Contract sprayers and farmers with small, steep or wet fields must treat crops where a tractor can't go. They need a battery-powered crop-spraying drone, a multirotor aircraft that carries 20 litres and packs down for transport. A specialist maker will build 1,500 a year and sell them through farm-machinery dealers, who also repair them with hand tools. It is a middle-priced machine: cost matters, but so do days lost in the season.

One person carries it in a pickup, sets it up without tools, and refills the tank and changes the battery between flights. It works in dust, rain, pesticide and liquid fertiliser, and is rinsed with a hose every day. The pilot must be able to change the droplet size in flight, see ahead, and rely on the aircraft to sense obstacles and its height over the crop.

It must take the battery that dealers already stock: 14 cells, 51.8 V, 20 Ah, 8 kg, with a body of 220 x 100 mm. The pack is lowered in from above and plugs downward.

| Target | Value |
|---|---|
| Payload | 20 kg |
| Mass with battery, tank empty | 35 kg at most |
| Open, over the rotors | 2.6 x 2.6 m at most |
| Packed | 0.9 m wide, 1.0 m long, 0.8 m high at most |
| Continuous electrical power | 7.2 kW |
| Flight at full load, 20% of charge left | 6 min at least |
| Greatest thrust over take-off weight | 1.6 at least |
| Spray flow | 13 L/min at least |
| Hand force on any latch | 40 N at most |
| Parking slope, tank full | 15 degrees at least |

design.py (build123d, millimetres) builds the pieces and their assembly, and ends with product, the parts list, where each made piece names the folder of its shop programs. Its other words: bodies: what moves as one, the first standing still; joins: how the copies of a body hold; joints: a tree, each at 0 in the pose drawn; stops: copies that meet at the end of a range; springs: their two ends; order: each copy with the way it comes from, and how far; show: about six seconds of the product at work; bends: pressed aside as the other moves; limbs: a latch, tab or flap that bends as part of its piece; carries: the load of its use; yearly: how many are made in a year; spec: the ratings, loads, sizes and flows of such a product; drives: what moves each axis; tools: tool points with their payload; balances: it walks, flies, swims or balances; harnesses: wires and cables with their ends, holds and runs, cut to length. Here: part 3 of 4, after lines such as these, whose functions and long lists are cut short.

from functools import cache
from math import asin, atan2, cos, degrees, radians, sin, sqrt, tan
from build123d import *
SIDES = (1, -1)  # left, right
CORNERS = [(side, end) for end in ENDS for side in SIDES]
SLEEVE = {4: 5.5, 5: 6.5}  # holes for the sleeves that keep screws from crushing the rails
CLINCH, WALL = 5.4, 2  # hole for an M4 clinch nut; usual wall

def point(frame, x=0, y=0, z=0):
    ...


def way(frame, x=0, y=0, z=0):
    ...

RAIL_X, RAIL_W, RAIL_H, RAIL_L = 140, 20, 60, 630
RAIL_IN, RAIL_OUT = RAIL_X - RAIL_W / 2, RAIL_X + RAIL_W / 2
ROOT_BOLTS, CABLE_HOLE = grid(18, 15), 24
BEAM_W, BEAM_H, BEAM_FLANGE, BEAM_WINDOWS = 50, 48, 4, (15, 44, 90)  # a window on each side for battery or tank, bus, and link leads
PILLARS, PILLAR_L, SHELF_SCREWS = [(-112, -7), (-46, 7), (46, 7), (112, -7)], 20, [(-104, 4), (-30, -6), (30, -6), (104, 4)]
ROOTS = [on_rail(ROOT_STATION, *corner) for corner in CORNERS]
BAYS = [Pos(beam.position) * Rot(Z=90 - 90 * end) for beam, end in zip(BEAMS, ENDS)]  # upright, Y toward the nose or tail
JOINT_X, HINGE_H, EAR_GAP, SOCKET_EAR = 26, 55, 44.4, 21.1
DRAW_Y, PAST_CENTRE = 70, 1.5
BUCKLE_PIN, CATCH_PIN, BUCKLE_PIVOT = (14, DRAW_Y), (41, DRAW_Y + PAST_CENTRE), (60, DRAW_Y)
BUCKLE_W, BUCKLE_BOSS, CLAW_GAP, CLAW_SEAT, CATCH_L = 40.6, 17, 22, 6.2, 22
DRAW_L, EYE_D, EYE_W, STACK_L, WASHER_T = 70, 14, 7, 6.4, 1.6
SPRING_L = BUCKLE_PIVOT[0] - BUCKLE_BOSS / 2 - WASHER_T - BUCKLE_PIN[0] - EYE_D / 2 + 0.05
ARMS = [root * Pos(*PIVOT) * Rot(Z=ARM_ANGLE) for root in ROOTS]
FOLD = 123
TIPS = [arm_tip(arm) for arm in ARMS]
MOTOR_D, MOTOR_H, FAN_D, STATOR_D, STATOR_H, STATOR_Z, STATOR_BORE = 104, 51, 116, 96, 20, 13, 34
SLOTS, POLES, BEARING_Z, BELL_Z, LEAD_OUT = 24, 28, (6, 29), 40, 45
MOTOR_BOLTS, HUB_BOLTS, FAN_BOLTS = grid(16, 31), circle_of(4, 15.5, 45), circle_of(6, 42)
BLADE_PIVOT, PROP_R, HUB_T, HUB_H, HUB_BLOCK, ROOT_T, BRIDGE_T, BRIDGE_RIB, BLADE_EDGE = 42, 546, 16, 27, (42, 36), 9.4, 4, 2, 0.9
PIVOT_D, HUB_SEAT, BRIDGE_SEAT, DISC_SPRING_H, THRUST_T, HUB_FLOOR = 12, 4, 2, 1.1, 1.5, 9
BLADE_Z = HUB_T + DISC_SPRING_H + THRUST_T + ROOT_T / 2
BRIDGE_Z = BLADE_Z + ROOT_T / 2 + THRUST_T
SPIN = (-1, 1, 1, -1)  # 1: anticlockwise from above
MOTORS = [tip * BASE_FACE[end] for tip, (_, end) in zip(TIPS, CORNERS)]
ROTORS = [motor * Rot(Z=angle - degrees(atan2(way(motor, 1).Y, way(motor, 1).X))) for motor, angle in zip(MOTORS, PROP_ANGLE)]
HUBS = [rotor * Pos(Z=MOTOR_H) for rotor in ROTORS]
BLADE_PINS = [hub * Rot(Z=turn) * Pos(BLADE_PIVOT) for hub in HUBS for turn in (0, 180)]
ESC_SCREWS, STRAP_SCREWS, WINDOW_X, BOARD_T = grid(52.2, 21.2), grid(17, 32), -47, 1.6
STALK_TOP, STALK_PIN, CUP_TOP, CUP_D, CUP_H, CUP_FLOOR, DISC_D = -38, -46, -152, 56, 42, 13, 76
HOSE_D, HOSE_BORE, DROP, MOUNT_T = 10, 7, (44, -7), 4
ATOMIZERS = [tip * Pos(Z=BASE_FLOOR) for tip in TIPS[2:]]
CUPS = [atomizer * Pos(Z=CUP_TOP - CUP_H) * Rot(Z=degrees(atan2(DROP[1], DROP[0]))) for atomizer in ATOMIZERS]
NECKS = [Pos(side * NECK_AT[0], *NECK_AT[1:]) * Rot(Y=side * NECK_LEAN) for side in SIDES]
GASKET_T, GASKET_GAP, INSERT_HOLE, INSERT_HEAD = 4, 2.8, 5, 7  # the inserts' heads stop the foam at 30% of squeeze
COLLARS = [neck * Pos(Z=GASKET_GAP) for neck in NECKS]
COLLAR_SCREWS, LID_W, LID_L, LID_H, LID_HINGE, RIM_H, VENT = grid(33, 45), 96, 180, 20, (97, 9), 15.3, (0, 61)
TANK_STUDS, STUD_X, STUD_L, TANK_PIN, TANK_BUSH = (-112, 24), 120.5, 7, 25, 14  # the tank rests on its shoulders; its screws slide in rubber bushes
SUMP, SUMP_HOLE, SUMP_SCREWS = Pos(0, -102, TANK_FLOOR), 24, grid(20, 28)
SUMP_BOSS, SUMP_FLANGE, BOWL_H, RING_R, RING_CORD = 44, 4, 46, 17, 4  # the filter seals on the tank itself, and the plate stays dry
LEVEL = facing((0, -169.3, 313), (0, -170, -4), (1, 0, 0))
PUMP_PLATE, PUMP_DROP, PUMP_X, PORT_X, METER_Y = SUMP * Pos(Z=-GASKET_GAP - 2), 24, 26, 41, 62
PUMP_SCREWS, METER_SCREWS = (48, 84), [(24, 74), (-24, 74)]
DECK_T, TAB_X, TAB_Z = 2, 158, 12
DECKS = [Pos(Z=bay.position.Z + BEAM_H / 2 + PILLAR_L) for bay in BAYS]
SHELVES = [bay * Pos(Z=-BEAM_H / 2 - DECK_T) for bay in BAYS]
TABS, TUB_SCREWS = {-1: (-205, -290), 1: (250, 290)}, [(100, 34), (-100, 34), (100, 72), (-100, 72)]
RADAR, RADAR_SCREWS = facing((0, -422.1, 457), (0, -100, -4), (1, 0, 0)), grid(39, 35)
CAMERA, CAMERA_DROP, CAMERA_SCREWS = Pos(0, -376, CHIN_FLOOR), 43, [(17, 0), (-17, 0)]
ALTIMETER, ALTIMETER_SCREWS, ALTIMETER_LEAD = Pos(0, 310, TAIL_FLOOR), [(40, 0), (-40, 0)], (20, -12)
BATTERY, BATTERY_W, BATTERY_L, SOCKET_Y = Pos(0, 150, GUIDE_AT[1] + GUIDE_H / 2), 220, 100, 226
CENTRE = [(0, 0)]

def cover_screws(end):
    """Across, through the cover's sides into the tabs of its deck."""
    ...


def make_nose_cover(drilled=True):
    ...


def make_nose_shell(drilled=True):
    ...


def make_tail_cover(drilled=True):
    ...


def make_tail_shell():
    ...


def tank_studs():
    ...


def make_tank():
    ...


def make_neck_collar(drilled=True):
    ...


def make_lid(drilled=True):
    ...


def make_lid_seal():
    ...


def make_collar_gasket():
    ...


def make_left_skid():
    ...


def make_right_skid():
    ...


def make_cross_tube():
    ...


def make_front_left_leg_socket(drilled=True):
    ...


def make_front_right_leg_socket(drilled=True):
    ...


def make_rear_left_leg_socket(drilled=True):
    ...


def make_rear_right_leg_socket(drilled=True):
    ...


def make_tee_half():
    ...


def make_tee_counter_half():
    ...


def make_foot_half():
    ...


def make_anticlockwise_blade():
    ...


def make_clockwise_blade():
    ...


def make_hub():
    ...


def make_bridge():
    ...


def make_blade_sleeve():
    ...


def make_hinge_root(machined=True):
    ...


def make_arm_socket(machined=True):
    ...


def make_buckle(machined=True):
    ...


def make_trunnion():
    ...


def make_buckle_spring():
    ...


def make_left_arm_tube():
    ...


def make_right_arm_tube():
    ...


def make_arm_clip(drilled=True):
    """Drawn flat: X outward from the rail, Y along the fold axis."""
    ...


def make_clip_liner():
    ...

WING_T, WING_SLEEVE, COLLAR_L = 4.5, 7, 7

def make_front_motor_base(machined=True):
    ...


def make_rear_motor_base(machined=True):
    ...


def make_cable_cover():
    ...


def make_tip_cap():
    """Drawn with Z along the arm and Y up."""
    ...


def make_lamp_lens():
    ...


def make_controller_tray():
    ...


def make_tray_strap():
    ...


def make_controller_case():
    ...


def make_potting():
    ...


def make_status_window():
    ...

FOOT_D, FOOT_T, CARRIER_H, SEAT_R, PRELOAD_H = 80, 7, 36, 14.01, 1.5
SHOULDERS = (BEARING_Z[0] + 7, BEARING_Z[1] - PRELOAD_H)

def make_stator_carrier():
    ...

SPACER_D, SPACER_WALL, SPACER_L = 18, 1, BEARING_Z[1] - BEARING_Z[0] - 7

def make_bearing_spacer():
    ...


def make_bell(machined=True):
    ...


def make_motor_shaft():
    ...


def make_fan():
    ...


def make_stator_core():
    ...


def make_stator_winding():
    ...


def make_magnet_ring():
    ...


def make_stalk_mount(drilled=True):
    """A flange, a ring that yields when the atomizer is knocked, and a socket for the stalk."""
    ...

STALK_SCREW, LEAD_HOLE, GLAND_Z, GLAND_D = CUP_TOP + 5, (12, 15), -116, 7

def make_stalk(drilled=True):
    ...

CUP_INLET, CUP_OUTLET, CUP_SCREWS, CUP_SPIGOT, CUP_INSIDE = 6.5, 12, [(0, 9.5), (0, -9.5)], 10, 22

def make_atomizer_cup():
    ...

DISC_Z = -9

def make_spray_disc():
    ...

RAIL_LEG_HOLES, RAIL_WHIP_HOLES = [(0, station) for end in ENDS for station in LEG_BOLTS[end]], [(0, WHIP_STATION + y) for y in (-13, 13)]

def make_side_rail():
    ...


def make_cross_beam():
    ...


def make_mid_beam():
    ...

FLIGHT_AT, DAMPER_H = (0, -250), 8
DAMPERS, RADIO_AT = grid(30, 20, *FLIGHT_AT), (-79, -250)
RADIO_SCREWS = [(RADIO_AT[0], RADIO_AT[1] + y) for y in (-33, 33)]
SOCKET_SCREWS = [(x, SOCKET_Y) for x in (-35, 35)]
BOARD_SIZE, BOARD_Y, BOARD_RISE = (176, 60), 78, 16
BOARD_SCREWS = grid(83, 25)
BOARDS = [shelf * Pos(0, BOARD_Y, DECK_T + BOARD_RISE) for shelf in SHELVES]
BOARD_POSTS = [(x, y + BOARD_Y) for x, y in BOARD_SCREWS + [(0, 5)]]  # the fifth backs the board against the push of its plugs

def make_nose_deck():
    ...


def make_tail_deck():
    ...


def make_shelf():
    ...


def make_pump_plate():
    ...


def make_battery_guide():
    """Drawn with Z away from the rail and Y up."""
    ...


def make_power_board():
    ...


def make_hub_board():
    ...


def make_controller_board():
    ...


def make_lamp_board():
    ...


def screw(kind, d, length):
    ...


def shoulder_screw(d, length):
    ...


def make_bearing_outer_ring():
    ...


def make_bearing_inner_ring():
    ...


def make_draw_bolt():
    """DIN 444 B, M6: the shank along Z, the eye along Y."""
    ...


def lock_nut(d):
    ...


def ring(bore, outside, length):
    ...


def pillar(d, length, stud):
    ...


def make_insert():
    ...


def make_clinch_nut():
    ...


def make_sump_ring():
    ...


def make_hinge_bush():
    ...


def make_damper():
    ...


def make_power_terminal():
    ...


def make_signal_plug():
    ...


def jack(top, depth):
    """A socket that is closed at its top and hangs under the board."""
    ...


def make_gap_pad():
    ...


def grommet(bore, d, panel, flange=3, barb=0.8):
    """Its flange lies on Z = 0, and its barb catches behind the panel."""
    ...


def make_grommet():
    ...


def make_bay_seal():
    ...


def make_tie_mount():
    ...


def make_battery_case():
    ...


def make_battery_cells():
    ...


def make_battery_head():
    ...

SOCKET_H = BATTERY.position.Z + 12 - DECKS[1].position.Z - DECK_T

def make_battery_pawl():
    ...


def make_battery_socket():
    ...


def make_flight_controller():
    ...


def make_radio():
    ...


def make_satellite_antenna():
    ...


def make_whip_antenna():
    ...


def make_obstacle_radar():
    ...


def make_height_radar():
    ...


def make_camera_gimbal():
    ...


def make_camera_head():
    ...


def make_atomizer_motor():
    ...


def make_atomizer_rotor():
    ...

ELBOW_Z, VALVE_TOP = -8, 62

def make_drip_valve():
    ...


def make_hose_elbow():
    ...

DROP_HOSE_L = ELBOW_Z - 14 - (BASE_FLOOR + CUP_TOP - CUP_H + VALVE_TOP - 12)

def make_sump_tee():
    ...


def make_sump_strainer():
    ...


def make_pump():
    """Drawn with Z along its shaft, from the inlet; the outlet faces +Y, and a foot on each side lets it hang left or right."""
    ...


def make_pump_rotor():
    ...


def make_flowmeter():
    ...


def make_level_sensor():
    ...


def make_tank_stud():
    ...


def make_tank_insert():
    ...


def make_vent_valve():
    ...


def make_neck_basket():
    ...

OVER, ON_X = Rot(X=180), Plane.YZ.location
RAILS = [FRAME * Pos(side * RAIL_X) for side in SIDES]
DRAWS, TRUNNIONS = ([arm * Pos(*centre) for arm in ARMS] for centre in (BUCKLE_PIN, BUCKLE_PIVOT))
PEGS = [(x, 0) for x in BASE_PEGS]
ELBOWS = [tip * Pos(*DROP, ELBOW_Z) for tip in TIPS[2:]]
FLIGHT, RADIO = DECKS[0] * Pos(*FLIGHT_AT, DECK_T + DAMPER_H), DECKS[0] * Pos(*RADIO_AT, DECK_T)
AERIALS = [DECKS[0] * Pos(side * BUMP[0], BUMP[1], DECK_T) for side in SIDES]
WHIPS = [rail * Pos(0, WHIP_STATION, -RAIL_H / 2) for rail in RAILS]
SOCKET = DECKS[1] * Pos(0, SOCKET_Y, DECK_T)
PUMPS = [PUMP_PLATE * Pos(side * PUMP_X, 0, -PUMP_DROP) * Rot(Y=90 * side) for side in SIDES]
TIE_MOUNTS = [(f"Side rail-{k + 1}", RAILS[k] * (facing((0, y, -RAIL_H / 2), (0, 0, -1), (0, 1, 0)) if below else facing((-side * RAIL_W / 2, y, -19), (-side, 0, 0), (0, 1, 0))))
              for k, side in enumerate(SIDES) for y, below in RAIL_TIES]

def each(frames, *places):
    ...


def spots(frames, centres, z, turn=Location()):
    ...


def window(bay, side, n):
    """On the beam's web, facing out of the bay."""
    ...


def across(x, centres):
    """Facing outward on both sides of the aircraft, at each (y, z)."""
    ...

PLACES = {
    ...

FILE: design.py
    "Magnet ring": ROTORS,
    "Bearing outer ring": each(MOTORS, *[Pos(Z=z) for z in BEARING_Z]),
    "Bearing inner ring": each(MOTORS, *[Pos(Z=z) for z in BEARING_Z]),
    "Bearing spacer": each(MOTORS, Pos(Z=BEARING_Z[1] - SPACER_L)),
    "Wave spring": each(MOTORS, Pos(Z=SHOULDERS[1])),
    "Bell": ROTORS,
    "Motor shaft": ROTORS,
    "Retaining washer": each(ROTORS, Pos(Z=BEARING_Z[0]) * OVER),
    "Retaining screw": each(ROTORS, Pos(Z=BEARING_Z[0] - 1.6) * OVER),
    "Fan": ROTORS,
    "Fan screw": spots(ROTORS, FAN_BOLTS, MOTOR_H - 0.2),
    "Hub": HUBS,
    "Hub screw": spots(HUBS, HUB_BOLTS, HUB_FLOOR),
    "Anticlockwise blade": each(BLADE_PINS[2:6], Pos(Z=BLADE_Z)),
    "Clockwise blade": each(BLADE_PINS[:2] + BLADE_PINS[6:], Pos(Z=BLADE_Z)),
    "Blade washer": each(BLADE_PINS, Pos(Z=HUB_T + DISC_SPRING_H), Pos(Z=BRIDGE_Z - THRUST_T)),
    "Bridge": each(HUBS, Pos(Z=BRIDGE_Z)),
    "Blade sleeve": each(BLADE_PINS, Pos(Z=HUB_T - HUB_SEAT)),
    "Blade spring": each(BLADE_PINS, Pos(Z=HUB_T)),
    "Blade bolt": each(BLADE_PINS, Pos(Z=BRIDGE_Z + BRIDGE_T + BRIDGE_RIB)),
    # Atomizers
    "Stalk mount": ATOMIZERS,
    "Mount screw": spots(ATOMIZERS, PEGS, -MOUNT_T, OVER),
    "Stalk": ATOMIZERS,
    "Stalk pin": each(ATOMIZERS, Pos(0, 14, STALK_PIN) * Rot(X=90)),
    "Stalk grommet": spots(ATOMIZERS, [LEAD_HOLE], GLAND_Z),
    "Atomizer cup": CUPS,
    "Cup screw": each(ATOMIZERS, *[Pos(Z=STALK_SCREW) * Rot(X=turn) * Pos(Z=CUP_D / 2 + 0.27) for turn in (90, -90)]),
    "Atomizer motor": each(CUPS, Pos(Z=CUP_FLOOR)),
    "Atomizer rotor": each(CUPS, Pos(Z=CUP_FLOOR)),
    "Atomizer screw": spots(CUPS, CUP_SCREWS, 0, OVER),
    "Spray disc": CUPS,
    "Disc nut": each(CUPS, Pos(Z=DISC_Z) * OVER),
    "Drip valve": CUPS,
    "Drop hose": each(TIPS[2:], Pos(*DROP, ELBOW_Z - 14) * OVER),
    "Hose elbow": ELBOWS,
    # Decks and electronics
    "Deck pillar": spots(BAYS, PILLARS, BEAM_H / 2),
    "Nose deck": DECKS[:1],
    "Tail deck": DECKS[1:],
    "Deck screw": spots(BAYS, PILLARS, BEAM_H / 2 + PILLAR_L + DECK_T),
    "Deck nut": each(across(TAB_X - DECK_T, cover_screws(-1)) + across(TAB_X - DECK_T, cover_screws(1)), OVER),
    "Shelf": SHELVES,
    "Shelf nut": spots(SHELVES, TUB_SCREWS, DECK_T),
    "Shelf screw": spots(SHELVES, SHELF_SCREWS, 0, OVER),
    "Board support": spots(SHELVES, BOARD_POSTS[4:], DECK_T),
    "Board pillar": spots(SHELVES, BOARD_POSTS[:4], DECK_T),
    "Pillar nut": spots(SHELVES, BOARD_POSTS, 0, OVER),
    "Hub board": BOARDS[:1],
    "Power board": BOARDS[1:],
    "Board screw": spots(BOARDS, BOARD_SCREWS, BOARD_T),
    "Damper": spots(DECKS[:1], DAMPERS, DECK_T),
    "Damper nut": spots(DECKS[:1], DAMPERS, 0, OVER),
    "Flight controller": [FLIGHT],
    "Damper screw": spots(DECKS[:1], DAMPERS, DECK_T + DAMPER_H + 3),
    "Radio": [RADIO],
    "Radio screw": spots(DECKS[:1], RADIO_SCREWS, DECK_T + 3),
    "Radio nut": spots(DECKS[:1], RADIO_SCREWS, 0, OVER),
    "Satellite antenna": AERIALS,
    "Whip antenna": WHIPS,
    "Whip screw": spots(RAILS, RAIL_WHIP_HOLES, -RAIL_H / 2 - 3, OVER),
    "Battery socket": [SOCKET],
    "Battery pawl": [SOCKET],
    "Socket bolt": spots(DECKS[1:], SOCKET_SCREWS, DECK_T + 4),
    "Socket nut": spots(DECKS[1:], SOCKET_SCREWS, 0, OVER),
    "Grommet": each(ROOTS, Pos(-RAIL_W) * Rot(Y=-90)),
    "Battery grommet": [window(1, side, 0) for side in SIDES],
    "Bus grommet": [window(bay, side, 1) for bay in (0, 1) for side in SIDES],
    "Lead grommet": [window(0, 1, 0), window(0, -1, 2), window(1, 1, 2)],
    "Blind grommet": [window(0, -1, 0), window(0, 1, 2), window(1, -1, 2)],
    "Bay seal": each(BAYS, Pos(0, BEAM_W / 2 - 6, BEAM_H / 2)),
    "Tie mount": [frame for _, frame in TIE_MOUNTS],
    # Covers and sensors
    "Nose cover": [Location()],
    "Nose shell": [Location()],
    "Tail cover": [Location()],
    "Tail shell": [Location()],
    "Cover screw": across(160.7, cover_screws(-1) + cover_screws(1)),
    "Shell screw": spots(SHELVES, TUB_SCREWS, -WALL, OVER),
    "Obstacle radar": [RADAR],
    "Radar screw": spots([RADAR], RADAR_SCREWS, 3),
    "Radar nut": spots([RADAR], RADAR_SCREWS, -WALL, OVER),
    "Height radar": [ALTIMETER],
    "Height radar screw": spots([ALTIMETER], ALTIMETER_SCREWS, -3, OVER),
    "Camera gimbal": [CAMERA],
    "Camera head": [CAMERA * Pos(Z=-CAMERA_DROP)],
    "Camera screw": spots([CAMERA], CAMERA_SCREWS, -3, OVER),
    # Tank and spray module
    "Tank": [Location()],
    "Tank stud": across(STUD_X, tank_studs()),
    "Tank bush": across(RAIL_OUT, tank_studs()),
    "Tank screw": across(STUD_X + STUD_L + TANK_PIN, tank_studs()),
    "Tank insert": spots(NECKS, COLLAR_SCREWS, 0) + spots([SUMP], SUMP_SCREWS, 0, OVER),
    "Collar gasket": NECKS,
    "Neck collar": COLLARS,
    "Collar screw": spots(COLLARS, COLLAR_SCREWS, 3),
    "Neck basket": COLLARS,
    "Lid": COLLARS,
    "Lid seal": each(COLLARS, Pos(Z=LID_H - WALL - GASKET_T)),
    "Vent valve": spots(COLLARS, [VENT], LID_H),
    "Lid pin": spots(each(COLLARS, ON_X), [LID_HINGE], -22.5),
    "Level sensor": [LEVEL],
    "Sump ring": [SUMP * Pos(Z=-1.5)],
    "Sump screw": spots([PUMP_PLATE], SUMP_SCREWS, -SUMP_FLANGE, OVER),
    "Pump plate": [PUMP_PLATE],
    "Sump tee": [PUMP_PLATE],
    "Sump strainer": [PUMP_PLATE * Pos(Z=-BOWL_H)],
    "Pump": PUMPS,
    "Pump rotor": PUMPS,
    "Pump screw": spots([PUMP_PLATE], [(side * x, 0) for side in SIDES for x in PUMP_SCREWS] + METER_SCREWS, DECK_T),
    "Pump hose": [PUMP_PLATE * Pos(side * PORT_X, 24, -PUMP_DROP) * Rot(X=-90) for side in SIDES],
    "Flowmeter": [PUMP_PLATE],
    # Battery
    "Battery case": [BATTERY],
    "Battery cells": [BATTERY],
    "Battery head": [BATTERY],
}

if __name__ == "__main__":
    assembly = Compound(children=[
        *[at * make_side_rail() for at in PLACES["Side rail"]],  # Side rail
        *[at * ring(5.3, SLEEVE[5], RAIL_W) for at in PLACES["Rail sleeve"]],  # Rail sleeve
        *[at * ring(4.3, SLEEVE[4], RAIL_W) for at in PLACES["Clip sleeve"]],  # Clip sleeve
        *[at * ring(5.3, SLEEVE[5], RAIL_H) for at in PLACES["Leg sleeve"]],  # Leg sleeve
        *[at * make_cross_beam() for at in PLACES["Cross beam"]],  # Cross beam
        *[at * make_mid_beam() for at in PLACES["Mid beam"]],  # Mid beam
        *[at * screw("ISO4762", 5, 35) for at in PLACES["Mid beam screw"]],  # Mid beam screw
        *[at * make_hinge_root() for at in PLACES["Hinge root"]],  # Hinge root
        *[at * screw("ISO4762", 5, 40) for at in PLACES["Root screw"]],  # Root screw
        *[at * make_arm_clip() for at in PLACES["Arm clip"]],  # Arm clip
        *[at * make_clip_liner() for at in PLACES["Clip liner"]],  # Clip liner
        *[at * screw("ISO4762", 4, 30) for at in PLACES["Clip screw"]],  # Clip screw
        *[at * lock_nut(4) for at in PLACES["Clip nut"]],  # Clip nut
        *[at * make_battery_guide() for at in PLACES["Battery guide"]],  # Battery guide
        *[at * screw("TAPPING", 3.9, 32) for at in PLACES["Guide screw"]],  # Guide screw
        *[at * make_front_left_leg_socket() for at in PLACES["Front left leg socket"]],  # Front left leg socket
        *[at * make_front_right_leg_socket() for at in PLACES["Front right leg socket"]],  # Front right leg socket
        *[at * make_rear_left_leg_socket() for at in PLACES["Rear left leg socket"]],  # Rear left leg socket
        *[at * make_rear_right_leg_socket() for at in PLACES["Rear right leg socket"]],  # Rear right leg socket
        *[at * screw("ISO4762", 5, 75) for at in PLACES["Leg bolt"]],  # Leg bolt
        *[at * lock_nut(5) for at in PLACES["Leg nut"]],  # Leg nut
        *[at * make_left_skid() for at in PLACES["Left skid"]],  # Left skid
        *[at * make_right_skid() for at in PLACES["Right skid"]],  # Right skid
        *[at * screw("ISO4762", 4, 35) for at in PLACES["Skid screw"]],  # Skid screw
        *[at * lock_nut(4) for at in PLACES["Skid nut"]],  # Skid nut
        *[at * make_cross_tube() for at in PLACES["Cross tube"]],  # Cross tube
        *[at * make_tee_half() for at in PLACES["Tee half"]],  # Tee half
        *[at * make_tee_counter_half() for at in PLACES["Tee counter half"]],  # Tee counter half
        *[at * screw("ISO4762", 4, 16) for at in PLACES["Tee screw"]],  # Tee screw
        *[at * lock_nut(4) for at in PLACES["Tee nut"]],  # Tee nut
        *[at * make_foot_half() for at in PLACES["Foot half"]],  # Foot half
        *[at * screw("ISO4762", 3, 12) for at in PLACES["Foot screw"]],  # Foot screw
        *[at * lock_nut(3) for at in PLACES["Foot nut"]],  # Foot nut
        *[at * make_arm_socket() for at in PLACES["Arm socket"]],  # Arm socket
        *[at * make_hinge_bush() for at in PLACES["Hinge bush"]],  # Hinge bush
        *[at * shoulder_screw(8, HINGE_H) for at in PLACES["Hinge bolt"]],  # Hinge bolt
        *[at * lock_nut(6) for at in PLACES["Hinge nut"]],  # Hinge nut
        *[at * make_buckle() for at in PLACES["Buckle"]],  # Buckle
        *[at * ring(0, 6, HINGE_H) for at in PLACES["Buckle pin"]],  # Buckle pin
        *[at * ring(0, 6, CATCH_L) for at in PLACES["Catch pin"]],  # Catch pin
        *[at * make_buckle_spring() for at in PLACES["Buckle spring"]],  # Buckle spring
        *[at * make_draw_bolt() for at in PLACES["Draw bolt"]],  # Draw bolt
        *[at * ring(6.1, 12, 17.5) for at in PLACES["Eye sleeve"]],  # Eye sleeve
        *[at * make_trunnion() for at in PLACES["Trunnion"]],  # Trunnion
        *[at * ring(6.4, 12, WASHER_T) for at in PLACES["Draw washer"]],  # Draw washer
        *[at * ring(6.2, 12.5, STACK_L) for at in PLACES["Draw spring"]],  # Draw spring
        *[at * lock_nut(6) for at in PLACES["Draw nut"]],  # Draw nut
        *[at * make_left_arm_tube() for at in PLACES["Left arm tube"]],  # Left arm tube
        *[at * make_right_arm_tube() for at in PLACES["Right arm tube"]],  # Right arm tube
        *[at * screw("ISO7380", 5, 8) for at in PLACES["Socket screw"]],  # Socket screw
        *[at * make_front_motor_base() for at in PLACES["Front motor base"]],  # Front motor base
        *[at * make_rear_motor_base() for at in PLACES["Rear motor base"]],  # Rear motor base
        *[at * make_insert() for at in PLACES["Base insert"]],  # Base insert
        *[at * ring(4.3, WING_SLEEVE + 0.06, WING_T) for at in PLACES["Motor sleeve"]],  # Motor sleeve
        *[at * screw("ISO7380", 4, 10) for at in PLACES["Base screw"]],  # Base screw

        *[at * make_cable_cover() for at in PLACES["Cable cover"]],  # Cable cover
        *[at * make_tip_cap() for at in PLACES["Tip cap"]],  # Tip cap
        *[at * screw("TAPPING", 2.9, 38) for at in PLACES["Cap screw"]],  # Cap screw
        *[at * make_lamp_board() for at in PLACES["Lamp board"]],  # Lamp board
        *[at * make_lamp_lens() for at in PLACES["Red lens"]],  # Red lens
        *[at * make_lamp_lens() for at in PLACES["Green lens"]],  # Green lens
        *[at * make_controller_tray() for at in PLACES["Controller tray"]],  # Controller tray
        *[at * make_tray_strap() for at in PLACES["Tray strap"]],  # Tray strap
        *[at * screw("ISO4762", 3, 12) for at in PLACES["Strap screw"]],  # Strap screw
        *[at * lock_nut(3) for at in PLACES["Strap nut"]],  # Strap nut
        *[at * make_power_terminal() for at in PLACES["Power terminal"]],  # Power terminal
        *[at * jack(3.2, 10.4) for at in PLACES["Power socket"]],  # Power socket
        *[at * make_signal_plug() for at in PLACES["Signal plug"]],  # Signal plug
        *[at * jack(0, 5.4) for at in PLACES["Signal socket"]],  # Signal socket
        *[at * make_potting() for at in PLACES["Potting"]],  # Potting
        *[at * make_gap_pad() for at in PLACES["Gap pad"]],  # Gap pad
        *[at * make_controller_board() for at in PLACES["Controller board"]],  # Controller board
        *[at * make_controller_case() for at in PLACES["Controller case"]],  # Controller case
        *[at * make_status_window() for at in PLACES["Status window"]],  # Status window
        *[at * screw("TAPPING", 2.9, 16) for at in PLACES["Case screw"]],  # Case screw
        *[at * make_stator_carrier() for at in PLACES["Stator carrier"]],  # Stator carrier
        *[at * screw("ISO4762", 4, 12) for at in PLACES["Motor screw"]],  # Motor screw
        *[at * make_stator_core() for at in PLACES["Stator core"]],  # Stator core
        *[at * make_stator_winding() for at in PLACES["Stator winding"]],  # Stator winding
        *[at * make_magnet_ring() for at in PLACES["Magnet ring"]],  # Magnet ring
        *[at * make_bearing_outer_ring() for at in PLACES["Bearing outer ring"]],  # Bearing outer ring
        *[at * make_bearing_inner_ring() for at in PLACES["Bearing inner ring"]],  # Bearing inner ring
        *[at * make_bearing_spacer() for at in PLACES["Bearing spacer"]],  # Bearing spacer
        *[at * ring(22, 27.6, PRELOAD_H) for at in PLACES["Wave spring"]],  # Wave spring
        *[at * make_bell() for at in PLACES["Bell"]],  # Bell
        *[at * make_motor_shaft() for at in PLACES["Motor shaft"]],  # Motor shaft
        *[at * ring(6.4, 18, 1.6) for at in PLACES["Retaining washer"]],  # Retaining washer
        *[at * screw("ISO7380", 6, 12) for at in PLACES["Retaining screw"]],  # Retaining screw
        *[at * make_fan() for at in PLACES["Fan"]],  # Fan
        *[at * screw("ISO10642", 3, 12) for at in PLACES["Fan screw"]],  # Fan screw
        *[at * make_hub() for at in PLACES["Hub"]],  # Hub
        *[at * screw("ISO4762", 4, 16) for at in PLACES["Hub screw"]],  # Hub screw
        *[at * make_anticlockwise_blade() for at in PLACES["Anticlockwise blade"]],  # Anticlockwise blade
        *[at * make_clockwise_blade() for at in PLACES["Clockwise blade"]],  # Clockwise blade
        *[at * ring(12.1, 24, THRUST_T) for at in PLACES["Blade washer"]],  # Blade washer
        *[at * make_bridge() for at in PLACES["Bridge"]],  # Bridge
        *[at * make_blade_sleeve() for at in PLACES["Blade sleeve"]],  # Blade sleeve
        *[at * ring(12.2, 25, DISC_SPRING_H) for at in PLACES["Blade spring"]],  # Blade spring
        *[at * screw("ISO4762", 6, 35) for at in PLACES["Blade bolt"]],  # Blade bolt
        *[at * make_stalk_mount() for at in PLACES["Stalk mount"]],  # Stalk mount
        *[at * screw("ISO7380", 4, 14) for at in PLACES["Mount screw"]],  # Mount screw
        *[at * make_stalk() for at in PLACES["Stalk"]],  # Stalk
        *[at * ring(1.8, 3, 28) for at in PLACES["Stalk pin"]],  # Stalk pin
        *[at * grommet(3.5, GLAND_D + 0.6, 6, 1.5, 0) for at in PLACES["Stalk grommet"]],  # Stalk grommet
        *[at * make_atomizer_cup() for at in PLACES["Atomizer cup"]],  # Atomizer cup
        *[at * screw("ISO7380", 3, 6) for at in PLACES["Cup screw"]],  # Cup screw
        *[at * make_atomizer_motor() for at in PLACES["Atomizer motor"]],  # Atomizer motor
        *[at * make_atomizer_rotor() for at in PLACES["Atomizer rotor"]],  # Atomizer rotor
        *[at * screw("ISO7380", 3, 18) for at in PLACES["Atomizer screw"]],  # Atomizer screw
        *[at * make_spray_disc() for at in PLACES["Spray disc"]],  # Spray disc
        *[at * lock_nut(5) for at in PLACES["Disc nut"]],  # Disc nut
        *[at * make_drip_valve() for at in PLACES["Drip valve"]],  # Drip valve
        *[at * ring(HOSE_BORE, HOSE_D, DROP_HOSE_L) for at in PLACES["Drop hose"]],  # Drop hose
        *[at * make_hose_elbow() for at in PLACES["Hose elbow"]],  # Hose elbow
        *[at * pillar(4, PILLAR_L, 6) for at in PLACES["Deck pillar"]],  # Deck pillar
        *[at * make_nose_deck() for at in PLACES["Nose deck"]],  # Nose deck
        *[at * make_tail_deck() for at in PLACES["Tail deck"]],  # Tail deck
        *[at * screw("ISO7380", 4, 8) for at in PLACES["Deck screw"]],  # Deck screw
        *[at * make_clinch_nut() for at in PLACES["Deck nut"]],  # Deck nut
        *[at * make_shelf() for at in PLACES["Shelf"]],  # Shelf
        *[at * make_clinch_nut() for at in PLACES["Shelf nut"]],  # Shelf nut
        *[at * screw("ISO7380", 4, 6) for at in PLACES["Shelf screw"]],  # Shelf screw
        *[at * pillar(3, BOARD_RISE, 6) for at in PLACES["Board support"]],  # Board support
        *[at * pillar(3, BOARD_RISE, 6) for at in PLACES["Board pillar"]],  # Board pillar
        *[at * lock_nut(3) for at in PLACES["Pillar nut"]],  # Pillar nut
        *[at * make_hub_board() for at in PLACES["Hub board"]],  # Hub board
        *[at * make_power_board() for at in PLACES["Power board"]],  # Power board
        *[at * screw("ISO7380", 3, 8) for at in PLACES["Board screw"]],  # Board screw
        *[at * make_damper() for at in PLACES["Damper"]],  # Damper
        *[at * lock_nut(3) for at in PLACES["Damper nut"]],  # Damper nut
        *[at * make_flight_controller() for at in PLACES["Flight controller"]],  # Flight controller
        *[at * screw("ISO7380", 3, 6) for at in PLACES["Damper screw"]],  # Damper screw
        *[at * make_radio() for at in PLACES["Radio"]],  # Radio
        *[at * screw("ISO7380", 3, 10) for at in PLACES["Radio screw"]],  # Radio screw
        *[at * lock_nut(3) for at in PLACES["Radio nut"]],  # Radio nut
        *[at * make_satellite_antenna() for at in PLACES["Satellite antenna"]],  # Satellite antenna
        *[at * make_whip_antenna() for at in PLACES["Whip antenna"]],  # Whip antenna
        *[at * screw("TAPPING", 2.9, 9.5) for at in PLACES["Whip screw"]],  # Whip screw
        *[at * make_battery_socket() for at in PLACES["Battery socket"]],  # Battery socket
        *[at * make_battery_pawl() for at in PLACES["Battery pawl"]],  # Battery pawl
        *[at * screw("ISO4762", 4, 12) for at in PLACES["Socket bolt"]],  # Socket bolt
        *[at * lock_nut(4) for at in PLACES["Socket nut"]],  # Socket nut
        *[at * make_grommet() for at in PLACES["Grommet"]],  # Grommet
        *[at * grommet(19, CABLE_HOLE, 3) for at in PLACES["Battery grommet"]],  # Battery grommet
        *[at * grommet(11.4, CABLE_HOLE, 3) for at in PLACES["Bus grommet"]],  # Bus grommet
        *[at * grommet(6.4, CABLE_HOLE, 3) for at in PLACES["Lead grommet"]],  # Lead grommet
        *[at * grommet(0, CABLE_HOLE, 3, 1.5) for at in PLACES["Blind grommet"]],  # Blind grommet
        *[at * make_bay_seal() for at in PLACES["Bay seal"]],  # Bay seal
        *[at * make_tie_mount() for at in PLACES["Tie mount"]],  # Tie mount
        *[at * make_nose_cover() for at in PLACES["Nose cover"]],  # Nose cover
        *[at * make_nose_shell() for at in PLACES["Nose shell"]],  # Nose shell
        *[at * make_tail_cover() for at in PLACES["Tail cover"]],  # Tail cover
        *[at * make_tail_shell() for at in PLACES["Tail shell"]],  # Tail shell
        *[at * screw("ISO7380", 4, 8) for at in PLACES["Cover screw"]],  # Cover screw
        *[at * screw("ISO7380", 4, 8) for at in PLACES["Shell screw"]],  # Shell screw
        *[at * make_obstacle_radar() for at in PLACES["Obstacle radar"]],  # Obstacle radar
        *[at * screw("ISO7380", 3, 10) for at in PLACES["Radar screw"]],  # Radar screw
        *[at * lock_nut(3) for at in PLACES["Radar nut"]],  # Radar nut
        *[at * make_height_radar() for at in PLACES["Height radar"]],  # Height radar
        *[at * screw("TAPPING", 2.9, 9.5) for at in PLACES["Height radar screw"]],  # Height radar screw
        *[at * make_camera_gimbal() for at in PLACES["Camera gimbal"]],  # Camera gimbal
        *[at * make_camera_head() for at in PLACES["Camera head"]],  # Camera head
        *[at * screw("TAPPING", 2.9, 9.5) for at in PLACES["Camera screw"]],  # Camera screw
        *[at * make_tank() for at in PLACES["Tank"]],  # Tank
        *[at * make_tank_stud() for at in PLACES["Tank stud"]],  # Tank stud
        *[at * grommet(6, TANK_BUSH, RAIL_W, 1, 0) for at in PLACES["Tank bush"]],  # Tank bush
        *[at * shoulder_screw(6, TANK_PIN) for at in PLACES["Tank screw"]],  # Tank screw
        *[at * make_tank_insert() for at in PLACES["Tank insert"]],  # Tank insert
        *[at * make_collar_gasket() for at in PLACES["Collar gasket"]],  # Collar gasket
        *[at * make_neck_collar() for at in PLACES["Neck collar"]],  # Neck collar
        *[at * screw("ISO7380", 3, 8) for at in PLACES["Collar screw"]],  # Collar screw
        *[at * make_neck_basket() for at in PLACES["Neck basket"]],  # Neck basket
        *[at * make_lid() for at in PLACES["Lid"]],  # Lid
        *[at * make_lid_seal() for at in PLACES["Lid seal"]],  # Lid seal
        *[at * make_vent_valve() for at in PLACES["Vent valve"]],  # Vent valve
        *[at * ring(1.8, 3, 45) for at in PLACES["Lid pin"]],  # Lid pin
        *[at * make_level_sensor() for at in PLACES["Level sensor"]],  # Level sensor
        *[at * make_sump_ring() for at in PLACES["Sump ring"]],  # Sump ring
        *[at * screw("ISO7380", 3, 12) for at in PLACES["Sump screw"]],  # Sump screw
        *[at * make_pump_plate() for at in PLACES["Pump plate"]],  # Pump plate
        *[at * make_sump_tee() for at in PLACES["Sump tee"]],  # Sump tee
        *[at * make_sump_strainer() for at in PLACES["Sump strainer"]],  # Sump strainer
        *[at * make_pump() for at in PLACES["Pump"]],  # Pump
        *[at * make_pump_rotor() for at in PLACES["Pump rotor"]],  # Pump rotor
        *[at * screw("ISO7380", 4, 8) for at in PLACES["Pump screw"]],  # Pump screw
        *[at * ring(HOSE_BORE, HOSE_D, METER_Y - 27) for at in PLACES["Pump hose"]],  # Pump hose
        *[at * make_flowmeter() for at in PLACES["Flowmeter"]],  # Flowmeter
        *[at * make_battery_case() for at in PLACES["Battery case"]],  # Battery case
        *[at * make_battery_cells() for at in PLACES["Battery cells"]],  # Battery cells
        *[at * make_battery_head() for at in PLACES["Battery head"]],  # Battery head
    ])


# ---------------------------------------------------------------- Pieces

BLACK, GREY, DARK_GREY, BLADE, CARBON, HOSE = "#1b1c1f plastic", "#a9abbb plastic", "#62657a plastic", "#6f757e plastic", "#23262b plastic", "#eeeadb plastic"
ANODISED, PAINTED, STEEL = "#222327 anodised", "#17181b paint", "stainless steel 304"
FOAM = "foam"  # closed-cell EPDM sponge
MOTOR = "frameless outrunner motor 96 x 20, 80 rpm/V, 54 V 1440 W"
SPINNER = "sealed brushless motor 36 x 44 with potted driver and lead, IP67, 54 V 80 W"
PUMP = "flexible-impeller pump 7.5 L/min with brushless motor and driver, 54 V 80 W"
GIMBAL = "camera with two headlights on a servo tilt gimbal, 12 V 14 W"
DOCK = "keyed socket with floating blade contacts and sprung latch, 60 V 150 A, 350 A peak, with precharge contact and leads"
PACK = "smart lithium battery 14S 51.8 V 20 Ah with protection, thermistors and power switch"


def made(folder, material, finish):
    return {"folder": folder, "material": material, "finish": finish}


def bought(name, material, finish, grams, threads=()):
    return {"bought": name, "material": material, "finish": finish, "grams": grams, **({"threads": threads} if threads else {})}


def male(d, pitch, start, end):
    return [{"male": True, "d": d, "pitch": pitch, "from": [0, 0, start], "to": [0, 0, end]}]


def female(d, pitch, centres, start, end):
    return [{"male": False, "d": d, "pitch": pitch, "from": [x, y, start], "to": [x, y, end]} for x, y in centres]


# Screws, nuts and dowels are A2 stainless, and screws without a lock nut carry a locking patch
# The hub, power and lamp boards carry a conformal coat, which is left undrawn
PIECES = {
    "Side rail": made("side_rail", "aluminium 6061-T6", ANODISED),
    "Rail sleeve": bought("split spring sleeve for M5, 6.5 x 20", "spring steel", "zinc steel", 1.7),
    "Clip sleeve": bought("split spring sleeve for M4, 5.5 x 20", "spring steel", "zinc steel", 1.4),
    "Leg sleeve": bought("split spring sleeve for M5, 6.5 x 60", "spring steel", "zinc steel", 5),
    "Cross beam": made("cross_beam", "aluminium 6063-T6", ANODISED),
    "Mid beam": made("mid_beam", "aluminium 6063-T6", ANODISED),
    "Mid beam screw": {"bought": "ISO4762 M5x35"},
    "Hinge root": made("hinge_root", "aluminium A380", PAINTED),
    "Root screw": {"bought": "ISO4762 M5x40"},
    "Arm clip": made("arm_clip", "PA6-GF30", BLACK),
    "Clip liner": made("clip_liner", "rubber EPDM", "black rubber"),
    "Clip screw": {"bought": "ISO4762 M4x30"},
    "Clip nut": {"bought": "ISO10511 M4"},
    "Battery guide": made("battery_guide", "PA6-GF30", BLACK),
    "Guide screw": {"bought": "TAPPING 3.9x32"},
    "Front left leg socket": made("front_left_leg_socket", "PA6-GF30", BLACK),
    "Front right leg socket": made("front_right_leg_socket", "PA6-GF30", BLACK),
    "Rear left leg socket": made("rear_left_leg_socket", "PA6-GF30", BLACK),
    "Rear right leg socket": made("rear_right_leg_socket", "PA6-GF30", BLACK),
    "Leg bolt": {"bought": "ISO4762 M5x75"},
    "Leg nut": {"bought": "ISO7040 M5"},
    "Left skid": made("left_skid", "aluminium 6061-T6", PAINTED),
    "Right skid": made("right_skid", "aluminium 6061-T6", PAINTED),
    "Skid screw": {"bought": "ISO4762 M4x35"},
    "Skid nut": {"bought": "ISO10511 M4"},
    "Cross tube": made("cross_tube", "aluminium 6061-T6", PAINTED),
    "Tee half": made("tee_half", "PA6-GF30", BLACK),
    "Tee counter half": made("tee_counter_half", "PA6-GF30", BLACK),
    "Tee screw": {"bought": "ISO4762 M4x16"},
    "Tee nut": {"bought": "ISO10511 M4"},
    "Foot half": made("foot_half", "rubber EPDM", "black rubber"),
    "Foot screw": {"bought": "ISO4762 M3x12"},
    "Foot nut": {"bought": "ISO10511 M3"},
    "Arm socket": made("arm_socket", "aluminium A380", PAINTED),
    "Hinge bush": bought("flanged composite bush 8 x 10 x 7.5, flange 15, bronze-backed", "phosphor bronze", "phosphor bronze", 2.3),
    "Hinge bolt": bought("shoulder screw 8 x 55, M6, ISO 7379, 12.9, zinc flake", "alloy steel 12.9", "zinc steel", 29, male(6, 1, -HINGE_H, -HINGE_H - 11)),
    "Hinge nut": {"bought": "ISO7040 M6"},
    "Buckle": made("buckle", "aluminium A380", PAINTED),
    "Buckle pin": bought("hardened dowel ISO 8734 6 x 55, stainless C1", "stainless steel 420", STEEL, 12),
    "Catch pin": {"bought": "ISO2338 6x22"},
    "Buckle spring": made("buckle_spring", STEEL, STEEL),
    "Draw bolt": bought("eye bolt DIN 444 B M6 x 70, stainless", STEEL, STEEL, 20, male(6, 1, DRAW_L - 18, DRAW_L)),
    "Eye sleeve": bought("polyurethane spacer 6 x 12 x 17.5, 90 Shore A", "rubber", "black rubber", 2),
    "Trunnion": made("trunnion", "stainless steel 303", STEEL),
    "Draw washer": {"bought": "ISO7089 M6"},
    "Draw spring": bought("eight disc spring washers DIN 2093 A 12.5 in series, free 8, 600 N at 6.4", "stainless spring steel 301", STEEL, 4),
    "Draw nut": {"bought": "ISO7040 M6"},
    "Left arm tube": bought("carbon tube 40 x 36 x 544, drilled, left", "carbon fibre composite", CARBON, 200),
    "Right arm tube": bought("carbon tube 40 x 36 x 544, drilled, right", "carbon fibre composite", CARBON, 200),
    "Socket screw": {"bought": "ISO7380 M5x8"},
    "Front motor base": made("front_motor_base", "PA6-GF30", BLACK),
    "Rear motor base": made("rear_motor_base", "PA6-GF30", BLACK),
    "Base insert": {"bought": "INSERT M4x6"},
    "Motor sleeve": bought("knurled compression limiter for M4, 4.3 x 7 x 4.5", "brass", "brass", 0.9),
    "Base screw": {"bought": "ISO7380 M4x10"},
    "Cable cover": made("cable_cover", "ASA", BLACK),
    "Tip cap": made("tip_cap", "ASA", BLACK),
    "Cap screw": {"bought": "TAPPING 2.9x38"},
    "Lamp board": made("lamp_board", "FR4", "white plastic"),
    "Red lens": made("lamp_lens", "PC", "#ff3a3a plastic"),
    "Green lens": made("lamp_lens", "PC", "#35e06a plastic"),
    "Controller tray": made("controller_tray", "PA6-GF30", BLACK),
    "Tray strap": made("tray_strap", "PA6-GF30", BLACK),
    "Strap screw": {"bought": "ISO4762 M3x12"},
    "Strap nut": {"bought": "ISO10511 M3"},
    "Power terminal": bought("overmoulded angled bullet plug 5.5 mm, sealed, 100 A", "brass", BLACK, 6),
    "Power socket": bought("closed-end bullet socket 5.5 mm for soldering in, gold-plated, 100 A", "brass", "brass", 2),
    "Signal plug": bought("overmoulded angled snap-in plug 8 mm, 3 poles, keyed, IP67", "TPU", BLACK, 3),
    "Signal socket": bought("snap-in board socket 8 mm, 3 poles, keyed, IP67", "brass", BLACK, 1.5),
    "Potting": bought("silicone potting compound, poured", "silicone", "black rubber", 26),
    "Gap pad": bought("self-adhesive thermal pad 34 x 43 x 1.5, 3 W/mK, as pressed to 1", "rubber", "grey rubber", 5),
    "Controller board": made("controller_board", "FR4", "green plastic"),
    "Controller case": made("controller_case", "aluminium A380", PAINTED),
    "Status window": made("status_window", "PC", "clear"),
    "Case screw": {"bought": "TAPPING 2.9x16"},
    "Stator carrier": made("stator_carrier", "aluminium 6061-T6", ANODISED),
    "Motor screw": {"bought": "ISO4762 M4x12"},
    "Stator core": bought(MOTOR, "electrical steel", "steel", 480),
    "Stator winding": bought(MOTOR, "copper", "copper", 170),
    "Magnet ring": bought(MOTOR, "steel", PAINTED, 190),
    "Bearing outer ring": {"bought": "BEARING 6902"},
    "Bearing inner ring": {"bought": "BEARING 6902"},
    "Bearing spacer": made("bearing_spacer", STEEL, STEEL),
    "Wave spring": bought("bearing preload wave spring washer 22 x 27.6, free 3, 80 N at 1.5", "stainless spring steel 301", STEEL, 0.7),
    "Bell": made("bell", "aluminium A380", PAINTED),
    "Motor shaft": made("motor_shaft", "stainless steel 303", STEEL),
    "Retaining washer": bought("large washer M6, 6.4 x 18 x 1.6, ISO 7093, stainless", STEEL, STEEL, 2.8),
    "Retaining screw": {"bought": "ISO7380 M6x12"},
    "Fan": made("fan", "PA6-GF30", BLACK),
    "Fan screw": {"bought": "ISO10642 M3x12"},
    "Hub": made("hub", "aluminium 6061-T6", ANODISED),
    "Hub screw": {"bought": "ISO4762 M4x16"},
    "Anticlockwise blade": made("anticlockwise_blade", "PA6-GF30", BLADE),
    "Clockwise blade": made("clockwise_blade", "PA6-GF30", BLADE),
    "Blade washer": bought("PTFE-faced thrust washer 12 x 24 x 1.5, bronze-backed", "phosphor bronze", "dark grey plastic", 4),
    "Bridge": made("bridge", "aluminium 6061-T6", ANODISED),
    "Blade sleeve": made("blade_sleeve", "stainless steel 303", STEEL),
    "Blade spring": bought("disc spring washer DIN 2093 C 25, free 1.6, 520 N at 1.1", "stainless spring steel 301", STEEL, 2),
    "Blade bolt": {"bought": "ISO4762 M6x35"},
    "Stalk mount": made("stalk_mount", "PA6", BLACK),
    "Mount screw": {"bought": "ISO7380 M4x14"},
    "Stalk": made("stalk", "PA6-GF30", BLACK),
    "Stalk pin": bought("slotted spring pin ISO 8752 3 x 28, stainless", STEEL, STEEL, 1),
    "Stalk grommet": bought("cable sealing bush 3.5 x 7.6 x 6, for a 7 hole", "rubber EPDM", "black rubber", 0.4),
    "Atomizer cup": made("atomizer_cup", "aluminium 6061-T6", ANODISED),
    "Cup screw": {"bought": "ISO7380 M3x6"},
    "Atomizer motor": bought(SPINNER, "aluminium", ANODISED, 120, female(3, 0.5, CUP_SCREWS, 0, 6)),
    "Atomizer rotor": bought(SPINNER, STEEL, STEEL, 45, male(5, 0.8, DISC_Z - CUP_FLOOR, DISC_Z - CUP_FLOOR - 7)),
    "Atomizer screw": {"bought": "ISO7380 M3x18"},
    "Spray disc": made("spray_disc", "acetal (POM)", "dark grey plastic"),
    "Disc nut": {"bought": "ISO7040 M5"},
    "Drip valve": bought("anti-drip check valve, swivel elbow M8 x 1 to 10 push-in", "acetal (POM)", BLACK, 22, [{"male": True, "d": 8, "pitch": 1, "from": [CUP_D / 2, 0, CUP_INLET], "to": [21, 0, CUP_INLET]}]),
    "Drop hose": bought(f"PU hose 10 x 7 x {DROP_HOSE_L}", "TPU", HOSE, 7),
    "Hose elbow": bought("push-in elbow union 10", "acetal (POM)", BLACK, 12),
    "Deck pillar": bought("hexagon standoff M4 x 20, male-female", "aluminium", "aluminium", 2.5, male(4, 0.7, 0, -6) + female(4, 0.7, CENTRE, PILLAR_L, PILLAR_L - 9)),
    "Nose deck": made("nose_deck", "aluminium 5052-H32", ANODISED),
    "Tail deck": made("tail_deck", "aluminium 5052-H32", ANODISED),
    "Deck screw": {"bought": "ISO7380 M4x8"},
    "Deck nut": {"bought": "CLINCH M4"},
    "Shelf": made("shelf", "aluminium 5052-H32", ANODISED),
    "Shelf nut": {"bought": "CLINCH M4"},
    "Shelf screw": {"bought": "ISO7380 M4x6"},
    "Board support": bought("nylon hexagon standoff M3 x 16, male-female", "PA6", BLACK, 0.5, male(3, 0.5, 0, -6)),
    "Board pillar": bought("hexagon standoff M3 x 16, male-female", "aluminium", "aluminium", 1.2, male(3, 0.5, 0, -6) + female(3, 0.5, CENTRE, BOARD_RISE, BOARD_RISE - 9)),
    "Pillar nut": {"bought": "ISO10511 M3"},
    "Hub board": made("hub_board", "FR4", "green plastic"),
    "Power board": made("power_board", "FR4", "green plastic"),
    "Board screw": {"bought": "ISO7380 M3x8"},
    "Damper": bought("silicone bobbin mount 8 x 8, M3 male-female", "silicone", "blue plastic", 1.5, male(3, 0.5, 0, -7) + female(3, 0.5, CENTRE, DAMPER_H, DAMPER_H - 4)),
    "Damper nut": {"bought": "ISO10511 M3"},
    "Flight controller": bought("flight controller with inertial sensors, barometer, compass and RTK receiver, 5 V 4 W", "aluminium", ANODISED, 90),
    "Damper screw": {"bought": "ISO7380 M3x6"},
    "Radio": bought("2.4 GHz control and video radio, fan-cooled, 12 V 6 W", "aluminium", ANODISED, 85),
    "Radio screw": {"bought": "ISO7380 M3x10"},
    "Radio nut": {"bought": "ISO10511 M3"},
    "Satellite antenna": bought("helical GNSS antenna 22 x 58, self-adhesive, with lead", "ABS", BLACK, 22),
    "Whip antenna": bought("2.4 GHz whip antenna, flange mount, with lead", "ABS", BLACK, 16),
    "Whip screw": {"bought": "TAPPING 2.9x9.5"},
    "Battery socket": bought(DOCK, "PBT", BLACK, 120),
    "Battery pawl": bought(DOCK, "PBT", BLACK, 8),
    "Socket bolt": {"bought": "ISO4762 M4x12"},
    "Socket nut": {"bought": "ISO10511 M4"},
    "Grommet": bought("split strain-relief sleeve grommet 11 x 24 x 28", "rubber EPDM", "black rubber", 4),
    "Battery grommet": bought("grommet 19 x 24 x 3", "rubber EPDM", "black rubber", 2),
    "Bus grommet": bought("split grommet 11 x 24 x 3", "rubber EPDM", "black rubber", 3),
    "Lead grommet": bought("split grommet 6 x 24 x 3", "rubber EPDM", "black rubber", 4),
    "Blind grommet": bought("blind grommet 24 x 3", "rubber EPDM", "black rubber", 3),
    "Bay seal": bought("self-adhesive EPDM sponge strip 10 x 25 x 232, as pressed to 20", FOAM, "black rubber", 7),
    "Tie mount": bought("self-adhesive cable tie mount 14 x 14", "PA6", BLACK, 0.5),
    "Nose cover": made("nose_cover", "ASA", GREY),
    "Nose shell": made("nose_shell", "ASA", DARK_GREY),
    "Tail cover": made("tail_cover", "ASA", GREY),
    "Tail shell": made("tail_shell", "ASA", GREY),
    "Cover screw": {"bought": "ISO7380 M4x8"},
    "Shell screw": {"bought": "ISO7380 M4x8"},
    "Obstacle radar": bought("obstacle radar 79 GHz, CAN, 12 V 3 W", "PC", BLACK, 110),
    "Radar screw": {"bought": "ISO7380 M3x10"},
    "Radar nut": {"bought": "ISO10511 M3"},
    "Height radar": bought("height radar 24 GHz, CAN, 12 V 3 W", "PC", BLACK, 130),
    "Height radar screw": {"bought": "TAPPING 2.9x9.5"},
    "Camera gimbal": bought(GIMBAL, "ABS", BLACK, 45),
    "Camera head": bought(GIMBAL, "aluminium", ANODISED, 110),
    "Camera screw": {"bought": "TAPPING 2.9x9.5"},
    "Tank": made("tank", "HDPE", "#f1f1ea plastic"),
    "Tank stud": bought("sealed closed-end rivet standoff M5 x 7", "aluminium", "aluminium", 5, female(5, 0.8, CENTRE, STUD_L, -4)),
    "Tank bush": bought("flanged rubber bush 6 x 14 x 20", "rubber EPDM", "black rubber", 3),
    "Tank screw": bought("shoulder screw 6 x 25, M5, ISO 7379, stainless", STEEL, STEEL, 9, male(5, 0.8, -TANK_PIN, -TANK_PIN - 9.5)),
    "Tank insert": bought("sealed closed-end rivet nut M3, ribbed, with spacer head", STEEL, STEEL, 1.2, female(3, 0.5, CENTRE, GASKET_GAP, -4.5)),
    "Collar gasket": made("collar_gasket", FOAM, "black rubber"),
    "Neck collar": made("neck_collar", "PP", BLACK),
    "Collar screw": {"bought": "ISO7380 M3x8"},
    "Neck basket": bought("basket strainer 52 x 136 x 45, 30 mesh", "PP", "grey plastic", 25),
    "Lid": made("lid", "PP", "#2c2c30 plastic"),
    "Lid seal": made("lid_seal", FOAM, "black rubber"),
    "Vent valve": bought("snap-in duckbill vent valve, bore 4", "rubber EPDM", "black rubber", 0.3),
    "Lid pin": bought("slotted spring pin ISO 8752 3 x 45, stainless", STEEL, STEEL, 1.6),
    "Level sensor": bought("empty-tank sensor in a barbed rubber bung, 5 V", "rubber EPDM", "black rubber", 14),
    "Sump ring": bought("O-ring 30 x 4, FKM", "rubber FKM", "black rubber", 2.5),
    "Sump screw": {"bought": "ISO7380 M3x12"},
    "Pump plate": made("pump_plate", "aluminium 5052-H32", ANODISED),
    "Sump tee": bought("flanged suction filter body, sleeved holes, two 14 spigots with O-rings, shuts itself when its strainer is out", "PP", BLACK, 60, female(30, 1.5, CENTRE, -BOWL_H, 11 - BOWL_H)),
    "Sump strainer": bought("suction strainer, 50 mesh, on a sealed screw cap M30 x 1.5", "PP", BLACK, 16, male(30, 1.5, 0, 9)),
    "Pump": bought(PUMP, "PPS", BLACK, 290, [{"male": False, "d": 4, "pitch": 0.7, "from": [side * PUMP_DROP, 0, x - PUMP_X], "to": [side * (PUMP_DROP - 7), 0, x - PUMP_X]} for side in SIDES for x in PUMP_SCREWS]),
    "Pump rotor": bought(PUMP, STEEL, STEEL, 90),
    "Pump screw": {"bought": "ISO7380 M4x8"},
    "Pump hose": bought("PU hose 10 x 7 x 35", "TPU", HOSE, 2),
    "Flowmeter": bought("two-channel electromagnetic flowmeter, 10 push-in, 12 V 1 W", "PP", BLACK, 140, female(4, 0.7, METER_SCREWS, 0, -8)),
    "Battery case": bought(PACK, "aluminium", "light grey paint", 850),
    "Battery cells": bought(PACK, "lithium cells", "aluminium", 6400),
    "Battery head": bought(PACK, "PC", BLACK, 750),
}


# ---------------------------------------------------------------- What moves, and what holds together

ARM_NAMES, SIDE_NAMES = ("front left", "front right", "rear left", "rear right"), ("left", "right")
X, Y, Z = Vector(1, 0, 0), Vector(0, 1, 0), Vector(0, 0, 1)


def copies(names, k=0, of=1):
    """The k-th share of the copies of each piece named; a name with its number stands for that copy."""
    found = []
    for name in names.split(", "):
        count = len(PLACES.get(name, ())) // of
        found += [f"{name}-{k * count + n + 1}" for n in range(count)] if name in PLACES else [name]
    return found


def place(copy):
    name, _, number = copy.rpartition("-")
    return PLACES[name][int(number) - 1]


def handed(k):
    """The copies that differ from arm to arm: tube, motor base, lens and the two blades."""
    blade_name, first = ("Anticlockwise blade" if SPIN[k] > 0 else "Clockwise blade"), 2 * (k // 2)
    return (f"{('Left', 'Right')[k % 2]} arm tube-{k // 2 + 1}", f"{('Front', 'Rear')[k // 2]} motor base-{k % 2 + 1}", f"{('Red', 'Green')[k // 2]} lens-{k % 2 + 1}",
            [f"{blade_name}-{first + n}" for n in (1, 2)])


def hinge(name, on, moves, frame, axis=Z, **more):
    return {"name": name, "type": "hinge", "on": on, "moves": moves, "at": frame.position, "axis": way(frame, *axis), **more}


def joined(how, names, to, k=0, of=1):
    return [[copy, copies(to, k, of)[0], how] for copy in copies(names, k, of)]


def lifted(name, angle):
    """The lock's two hinges, with the buckle lifted by that angle and its claws still on the catch pins."""
    turn, reach = radians(angle), CATCH_PIN[0] - BUCKLE_PIN[0]
    knee = degrees(asin((reach * sin(turn) + PAST_CENTRE * (1 - cos(turn))) / (BUCKLE_PIVOT[0] - BUCKLE_PIN[0])))
    return {f"{name} draw bolt": round(angle - knee, 2), f"{name} buckle": round(knee, 2)}


DRAW_OPEN, DRAW_SWING, BUCKLE_OPEN, BUCKLE_SWING, CATCH_OPEN, PAWL_TRAVEL, BLADE_SWING = 30, 61.5, 30, 41, 9.5, 3.2, (-103.5, 105)
bodies, joins, joints, stops, springs, drives, limbs, bends = {"frame": []}, [], [], [], [], [], [], []

# To stow an arm, its hub is turned across it and both blades are laid back along it, a little outboard.
stowed = [{f"{name} rotor": round(90 - 9 * side * end - (motor.inverse() * rotor).orientation.Z), f"{name} blade 1": 90, f"{name} blade 2": -90}
          for name, (side, end), motor, rotor in zip(ARM_NAMES, CORNERS, MOTORS, ROTORS)]

for k, (name, (side, end)) in enumerate(zip(ARM_NAMES, CORNERS)):
    n, (tube, base, lens, blades) = k + 1, handed(k)
    arm, rotor, draw, trunnion, buckle, fold = (f"{name} {what}" for what in ("arm", "rotor", "draw bolt", "trunnion", "buckle", "fold"))
    bodies[arm] = copies(f"Arm socket, Hinge bush, Catch pin, Socket screw, {tube}, {base}, Base insert, Motor sleeve, Cable cover, Tip cap, Cap screw, Lamp board, {lens}, Controller tray, Tray strap, Strap screw, "
                         "Strap nut, Power terminal, Power socket, Signal plug, Signal socket, Potting, Controller board, Gap pad, Controller case, Status window, Case screw, "
                         "Stator carrier, Motor screw, Stator core, Stator winding, Bearing outer ring, Wave spring", k, 4)
    bodies[arm] += copies("Base screw" if end < 0 else "Stalk mount, Mount screw, Stalk, Stalk pin, Stalk grommet, Atomizer cup, Cup screw, Atomizer motor, Atomizer screw, Drip valve, Drop hose, Hose elbow", k % 2, 2)
    bodies[rotor] = copies("Bell, Magnet ring, Motor shaft, Bearing inner ring, Bearing spacer, Retaining washer, Retaining screw, Fan, Fan screw, Hub, Hub screw, Blade washer, Bridge, Blade sleeve, Blade spring, Blade bolt", k, 4)
    bodies.update({draw: copies("Draw bolt, Buckle spring, Draw washer, Draw spring, Draw nut", k, 4), trunnion: [f"Trunnion-{n}"], buckle: [f"Buckle-{n}"]})
    for how, names, to in (("press", "Hinge bush, Catch pin", "Arm socket"), ("press", "Buckle pin", "Hinge root"), ("glue", f"Arm socket, {base}", tube),
                           ("glue", f"{lens}, Lamp board", "Tip cap"), ("glue", "Status window, Gap pad", "Controller case"), ("glue", "Stator core", "Stator carrier"),
                           ("glue", f"Bearing outer ring-{2 * n - 1}", "Stator carrier"), ("press", "Bearing inner ring, Bell", "Motor shaft"), ("glue", "Magnet ring", "Bell"), ("glue", "Clip liner", "Arm clip"),
                           ("glue", "Cable cover", tube),  # a bead of sealant that peels off for service
                           ("press", "Base insert, Motor sleeve", base),  # knurled and set hot
                           ("solder", "Power socket, Signal socket", "Controller board"), ("glue", "Controller board, Controller case", "Potting"),
                           ("snap", "Grommet", f"Side rail-{k % 2 + 1}")):
        joins += joined(how, names, to, k, 4)
    behind = {**stowed[k + 2], f"{ARM_NAMES[k + 2]} fold": FOLD} if end < 0 else {}  # the rear arms fold first
    joints += [hinge(fold, "frame", arm, ARMS[k], -Z, range=[0, FOLD], after={**behind, **stowed[k], draw: DRAW_OPEN, buckle: BUCKLE_OPEN}, holds_by=[f"Buckle-{n}", f"Catch pin-{2 * n}"]),
               hinge(draw, "frame", draw, DRAWS[k], range=[0, DRAW_SWING], after={fold: 30}, holds_by=[f"Eye sleeve-{2 * n}", f"Draw bolt-{n}"]),
               hinge(trunnion, draw, trunnion, TRUNNIONS[k], X, range=[-180, 180], after={fold: 30, draw: DRAW_OPEN}, holds_by=[f"Draw washer-{2 * n}", f"Trunnion-{n}"]),  # shares the pull between the claws
               hinge(buckle, trunnion, buckle, TRUNNIONS[k], range=[0, BUCKLE_SWING], after={draw: DRAW_OPEN}, holds_by=[f"Draw washer-{2 * n - 1}", f"Buckle-{n}"]),
               hinge(rotor, arm, rotor, MOTORS[k])]
    for b, blade_copy in enumerate(blades):
        pivot = f"{name} blade {b + 1}"
        bodies[pivot] = [blade_copy]
        joints.append(hinge(pivot, rotor, pivot, place(blade_copy), range=sorted(SPIN[k] * angle for angle in BLADE_SWING), holds_by=[f"Blade washer-{4 * k + 2 * b + 2}", blade_copy]))
    stops += [{"joint": fold, "at": 0, "between": [f"Arm socket-{n}", f"Hinge root-{n}"]}, {"joint": fold, "at": FOLD, "between": [tube, f"Clip liner-{n}"]}]
    bends.append([f"Clip liner-{n}", tube])
    spring = place(f"Buckle spring-{n}")
    springs.append({"copy": f"Buckle spring-{n}", "from": [draw, spring.position], "to": [draw, point(spring, z=SPRING_L)]})
    drives.append({"joint": rotor, "by": [f"Stator core-{n}", f"Magnet ring-{n}"], "rated": 6, "peak": 11, "speed": 3000 * 6})  # 1440 W at 2300 rpm

for k, name in enumerate(SIDE_NAMES):
    n, (spinner, pump, lid, catch) = k + 1, (f"{name} {what}" for what in ("atomizer", "pump", "lid", "lid catch"))
    bodies.update({spinner: copies("Atomizer rotor, Spray disc, Disc nut", k, 2), pump: [f"Pump rotor-{n}"], lid: copies("Lid, Lid seal, Vent valve", k, 2)})
    for how, names, to in (("press", "Stalk pin", "Stalk mount"), ("press", "Stalk pin, Stalk grommet", "Stalk"), ("press", "Lid pin", "Neck collar"), ("rests", "Neck basket", "Neck collar"),
                           ("snap", "Vent valve", "Lid"), ("crimp", "Tank stud, Tank insert", "Tank-1"), ("glue", "Satellite antenna", "Nose deck-1"),
                           ("press", "Lid seal", "Lid"),  # stretched over its spigot
                           ("press", "Drip valve, Hose elbow", "Drop hose"), ("press", "Pump, Flowmeter-1", "Pump hose"), ("press", "Pump", "Sump tee-1")):  # collets and O-rings of push-in fittings
        joins += joined(how, names, to, k, 2)
    joints += [hinge(spinner, f"rear {name} arm", spinner, CUPS[k]), hinge(pump, "frame", pump, PUMPS[k]),
               hinge(lid, "frame", lid, COLLARS[k] * Pos(0, *LID_HINGE), -X, range=[0, 192], after={catch: CATCH_OPEN}, holds_by="hand")]
    limbs.append({"name": catch, "of": f"Neck collar-{n}", "box": [[-14, -95, 3.2], [14, -87, 30]], "at": point(COLLARS[k], 0, -91.5, 3.2), "axis": way(COLLARS[k], *X), "range": [0, CATCH_OPEN]})
    drives += [{"joint": spinner, "by": copies("Atomizer motor, Atomizer rotor", k, 2), "rated": 0.1, "peak": 0.15, "speed": 15000 * 6},  # above 7600 rpm its 80 W give less torque
               {"joint": pump, "by": copies("Pump, Pump rotor", k, 2), "rated": 0.18, "peak": 0.4, "speed": 4000 * 6}]

bodies.update({"camera": ["Camera head-1"], "battery": copies("Battery case, Battery cells, Battery head"), "pawl": ["Battery pawl-1"]})
joins += [[sleeve, f"Side rail-{1 + (place(sleeve).position.X < 0)}", "press"] for sleeve in copies("Rail sleeve, Clip sleeve, Leg sleeve, Tank bush")]
joins += [[plug, socket, "press"] for plug, socket in zip(copies("Power terminal, Signal plug"), copies("Power socket, Signal socket"))]  # sprung contacts
joins += [[copy, f"Cross beam-{1 + (place(copy).position.Y > 0)}", how] for names, how in (("Battery grommet, Bus grommet, Lead grommet, Blind grommet", "snap"), ("Bay seal", "glue")) for copy in copies(names)]
joins += joined("snap", "Level sensor", "Tank") + joined("press", "Sump ring", "Sump tee") + [[mount, on, "glue"] for mount, (on, _) in zip(copies("Tie mount"), TIE_MOUNTS)]
joints += [hinge("camera tilt", "frame", "camera", place("Camera head-1"), X, range=[-15, 75]),
           {"name": "battery", "type": "slide", "on": "frame", "moves": "battery", "at": BATTERY.position, "axis": Z, "range": [0, 200], "comes_out": True, "holds_by": "hand",
            "after": {"battery latch": PAWL_TRAVEL}},  # lowered by hand; seated, it lies on its guides under the pawl
           {"name": "battery latch", "type": "slide", "on": "frame", "moves": "pawl", "at": point(SOCKET, 0, 7, SOCKET_H - 7), "axis": Y, "range": [0, PAWL_TRAVEL]}]
drives.append({"joint": "camera tilt", "by": ["Camera gimbal-1", "Camera head-1"], "rated": 0.15, "peak": 0.3, "speed": 60})


# ---------------------------------------------------------------- Order of assembly


def put(names, direction=Z, travel=45, k=0, of=1):
    """Steps for the copies named: each comes from a direction of its own frame, and like copies that come the same way share a step."""
    steps = {}
    for copy in copies(names, k, of):
        steps.setdefault((copy.rpartition("-")[0], *(round(v, 5) + 0 for v in way(place(copy), *direction))), []).append(copy)
    return [{"put": together, "from": key[1:], "travel": travel} for key, together in steps.items()]


def fit(*rows, k=0, of=1):
    return [step for row in rows for step in (row if isinstance(row, list) else put(*row, k=k, of=of))]


def group(name, steps, *moves):
    """Built aside, then brought in; the moves lead from its place outward."""
    return [{"group": name, "steps": steps}, {"put": [f"@{name}"], **({"path": moves} if moves[1:] else {"from": moves[0].normalized(), "travel": round(moves[0].length)})}]
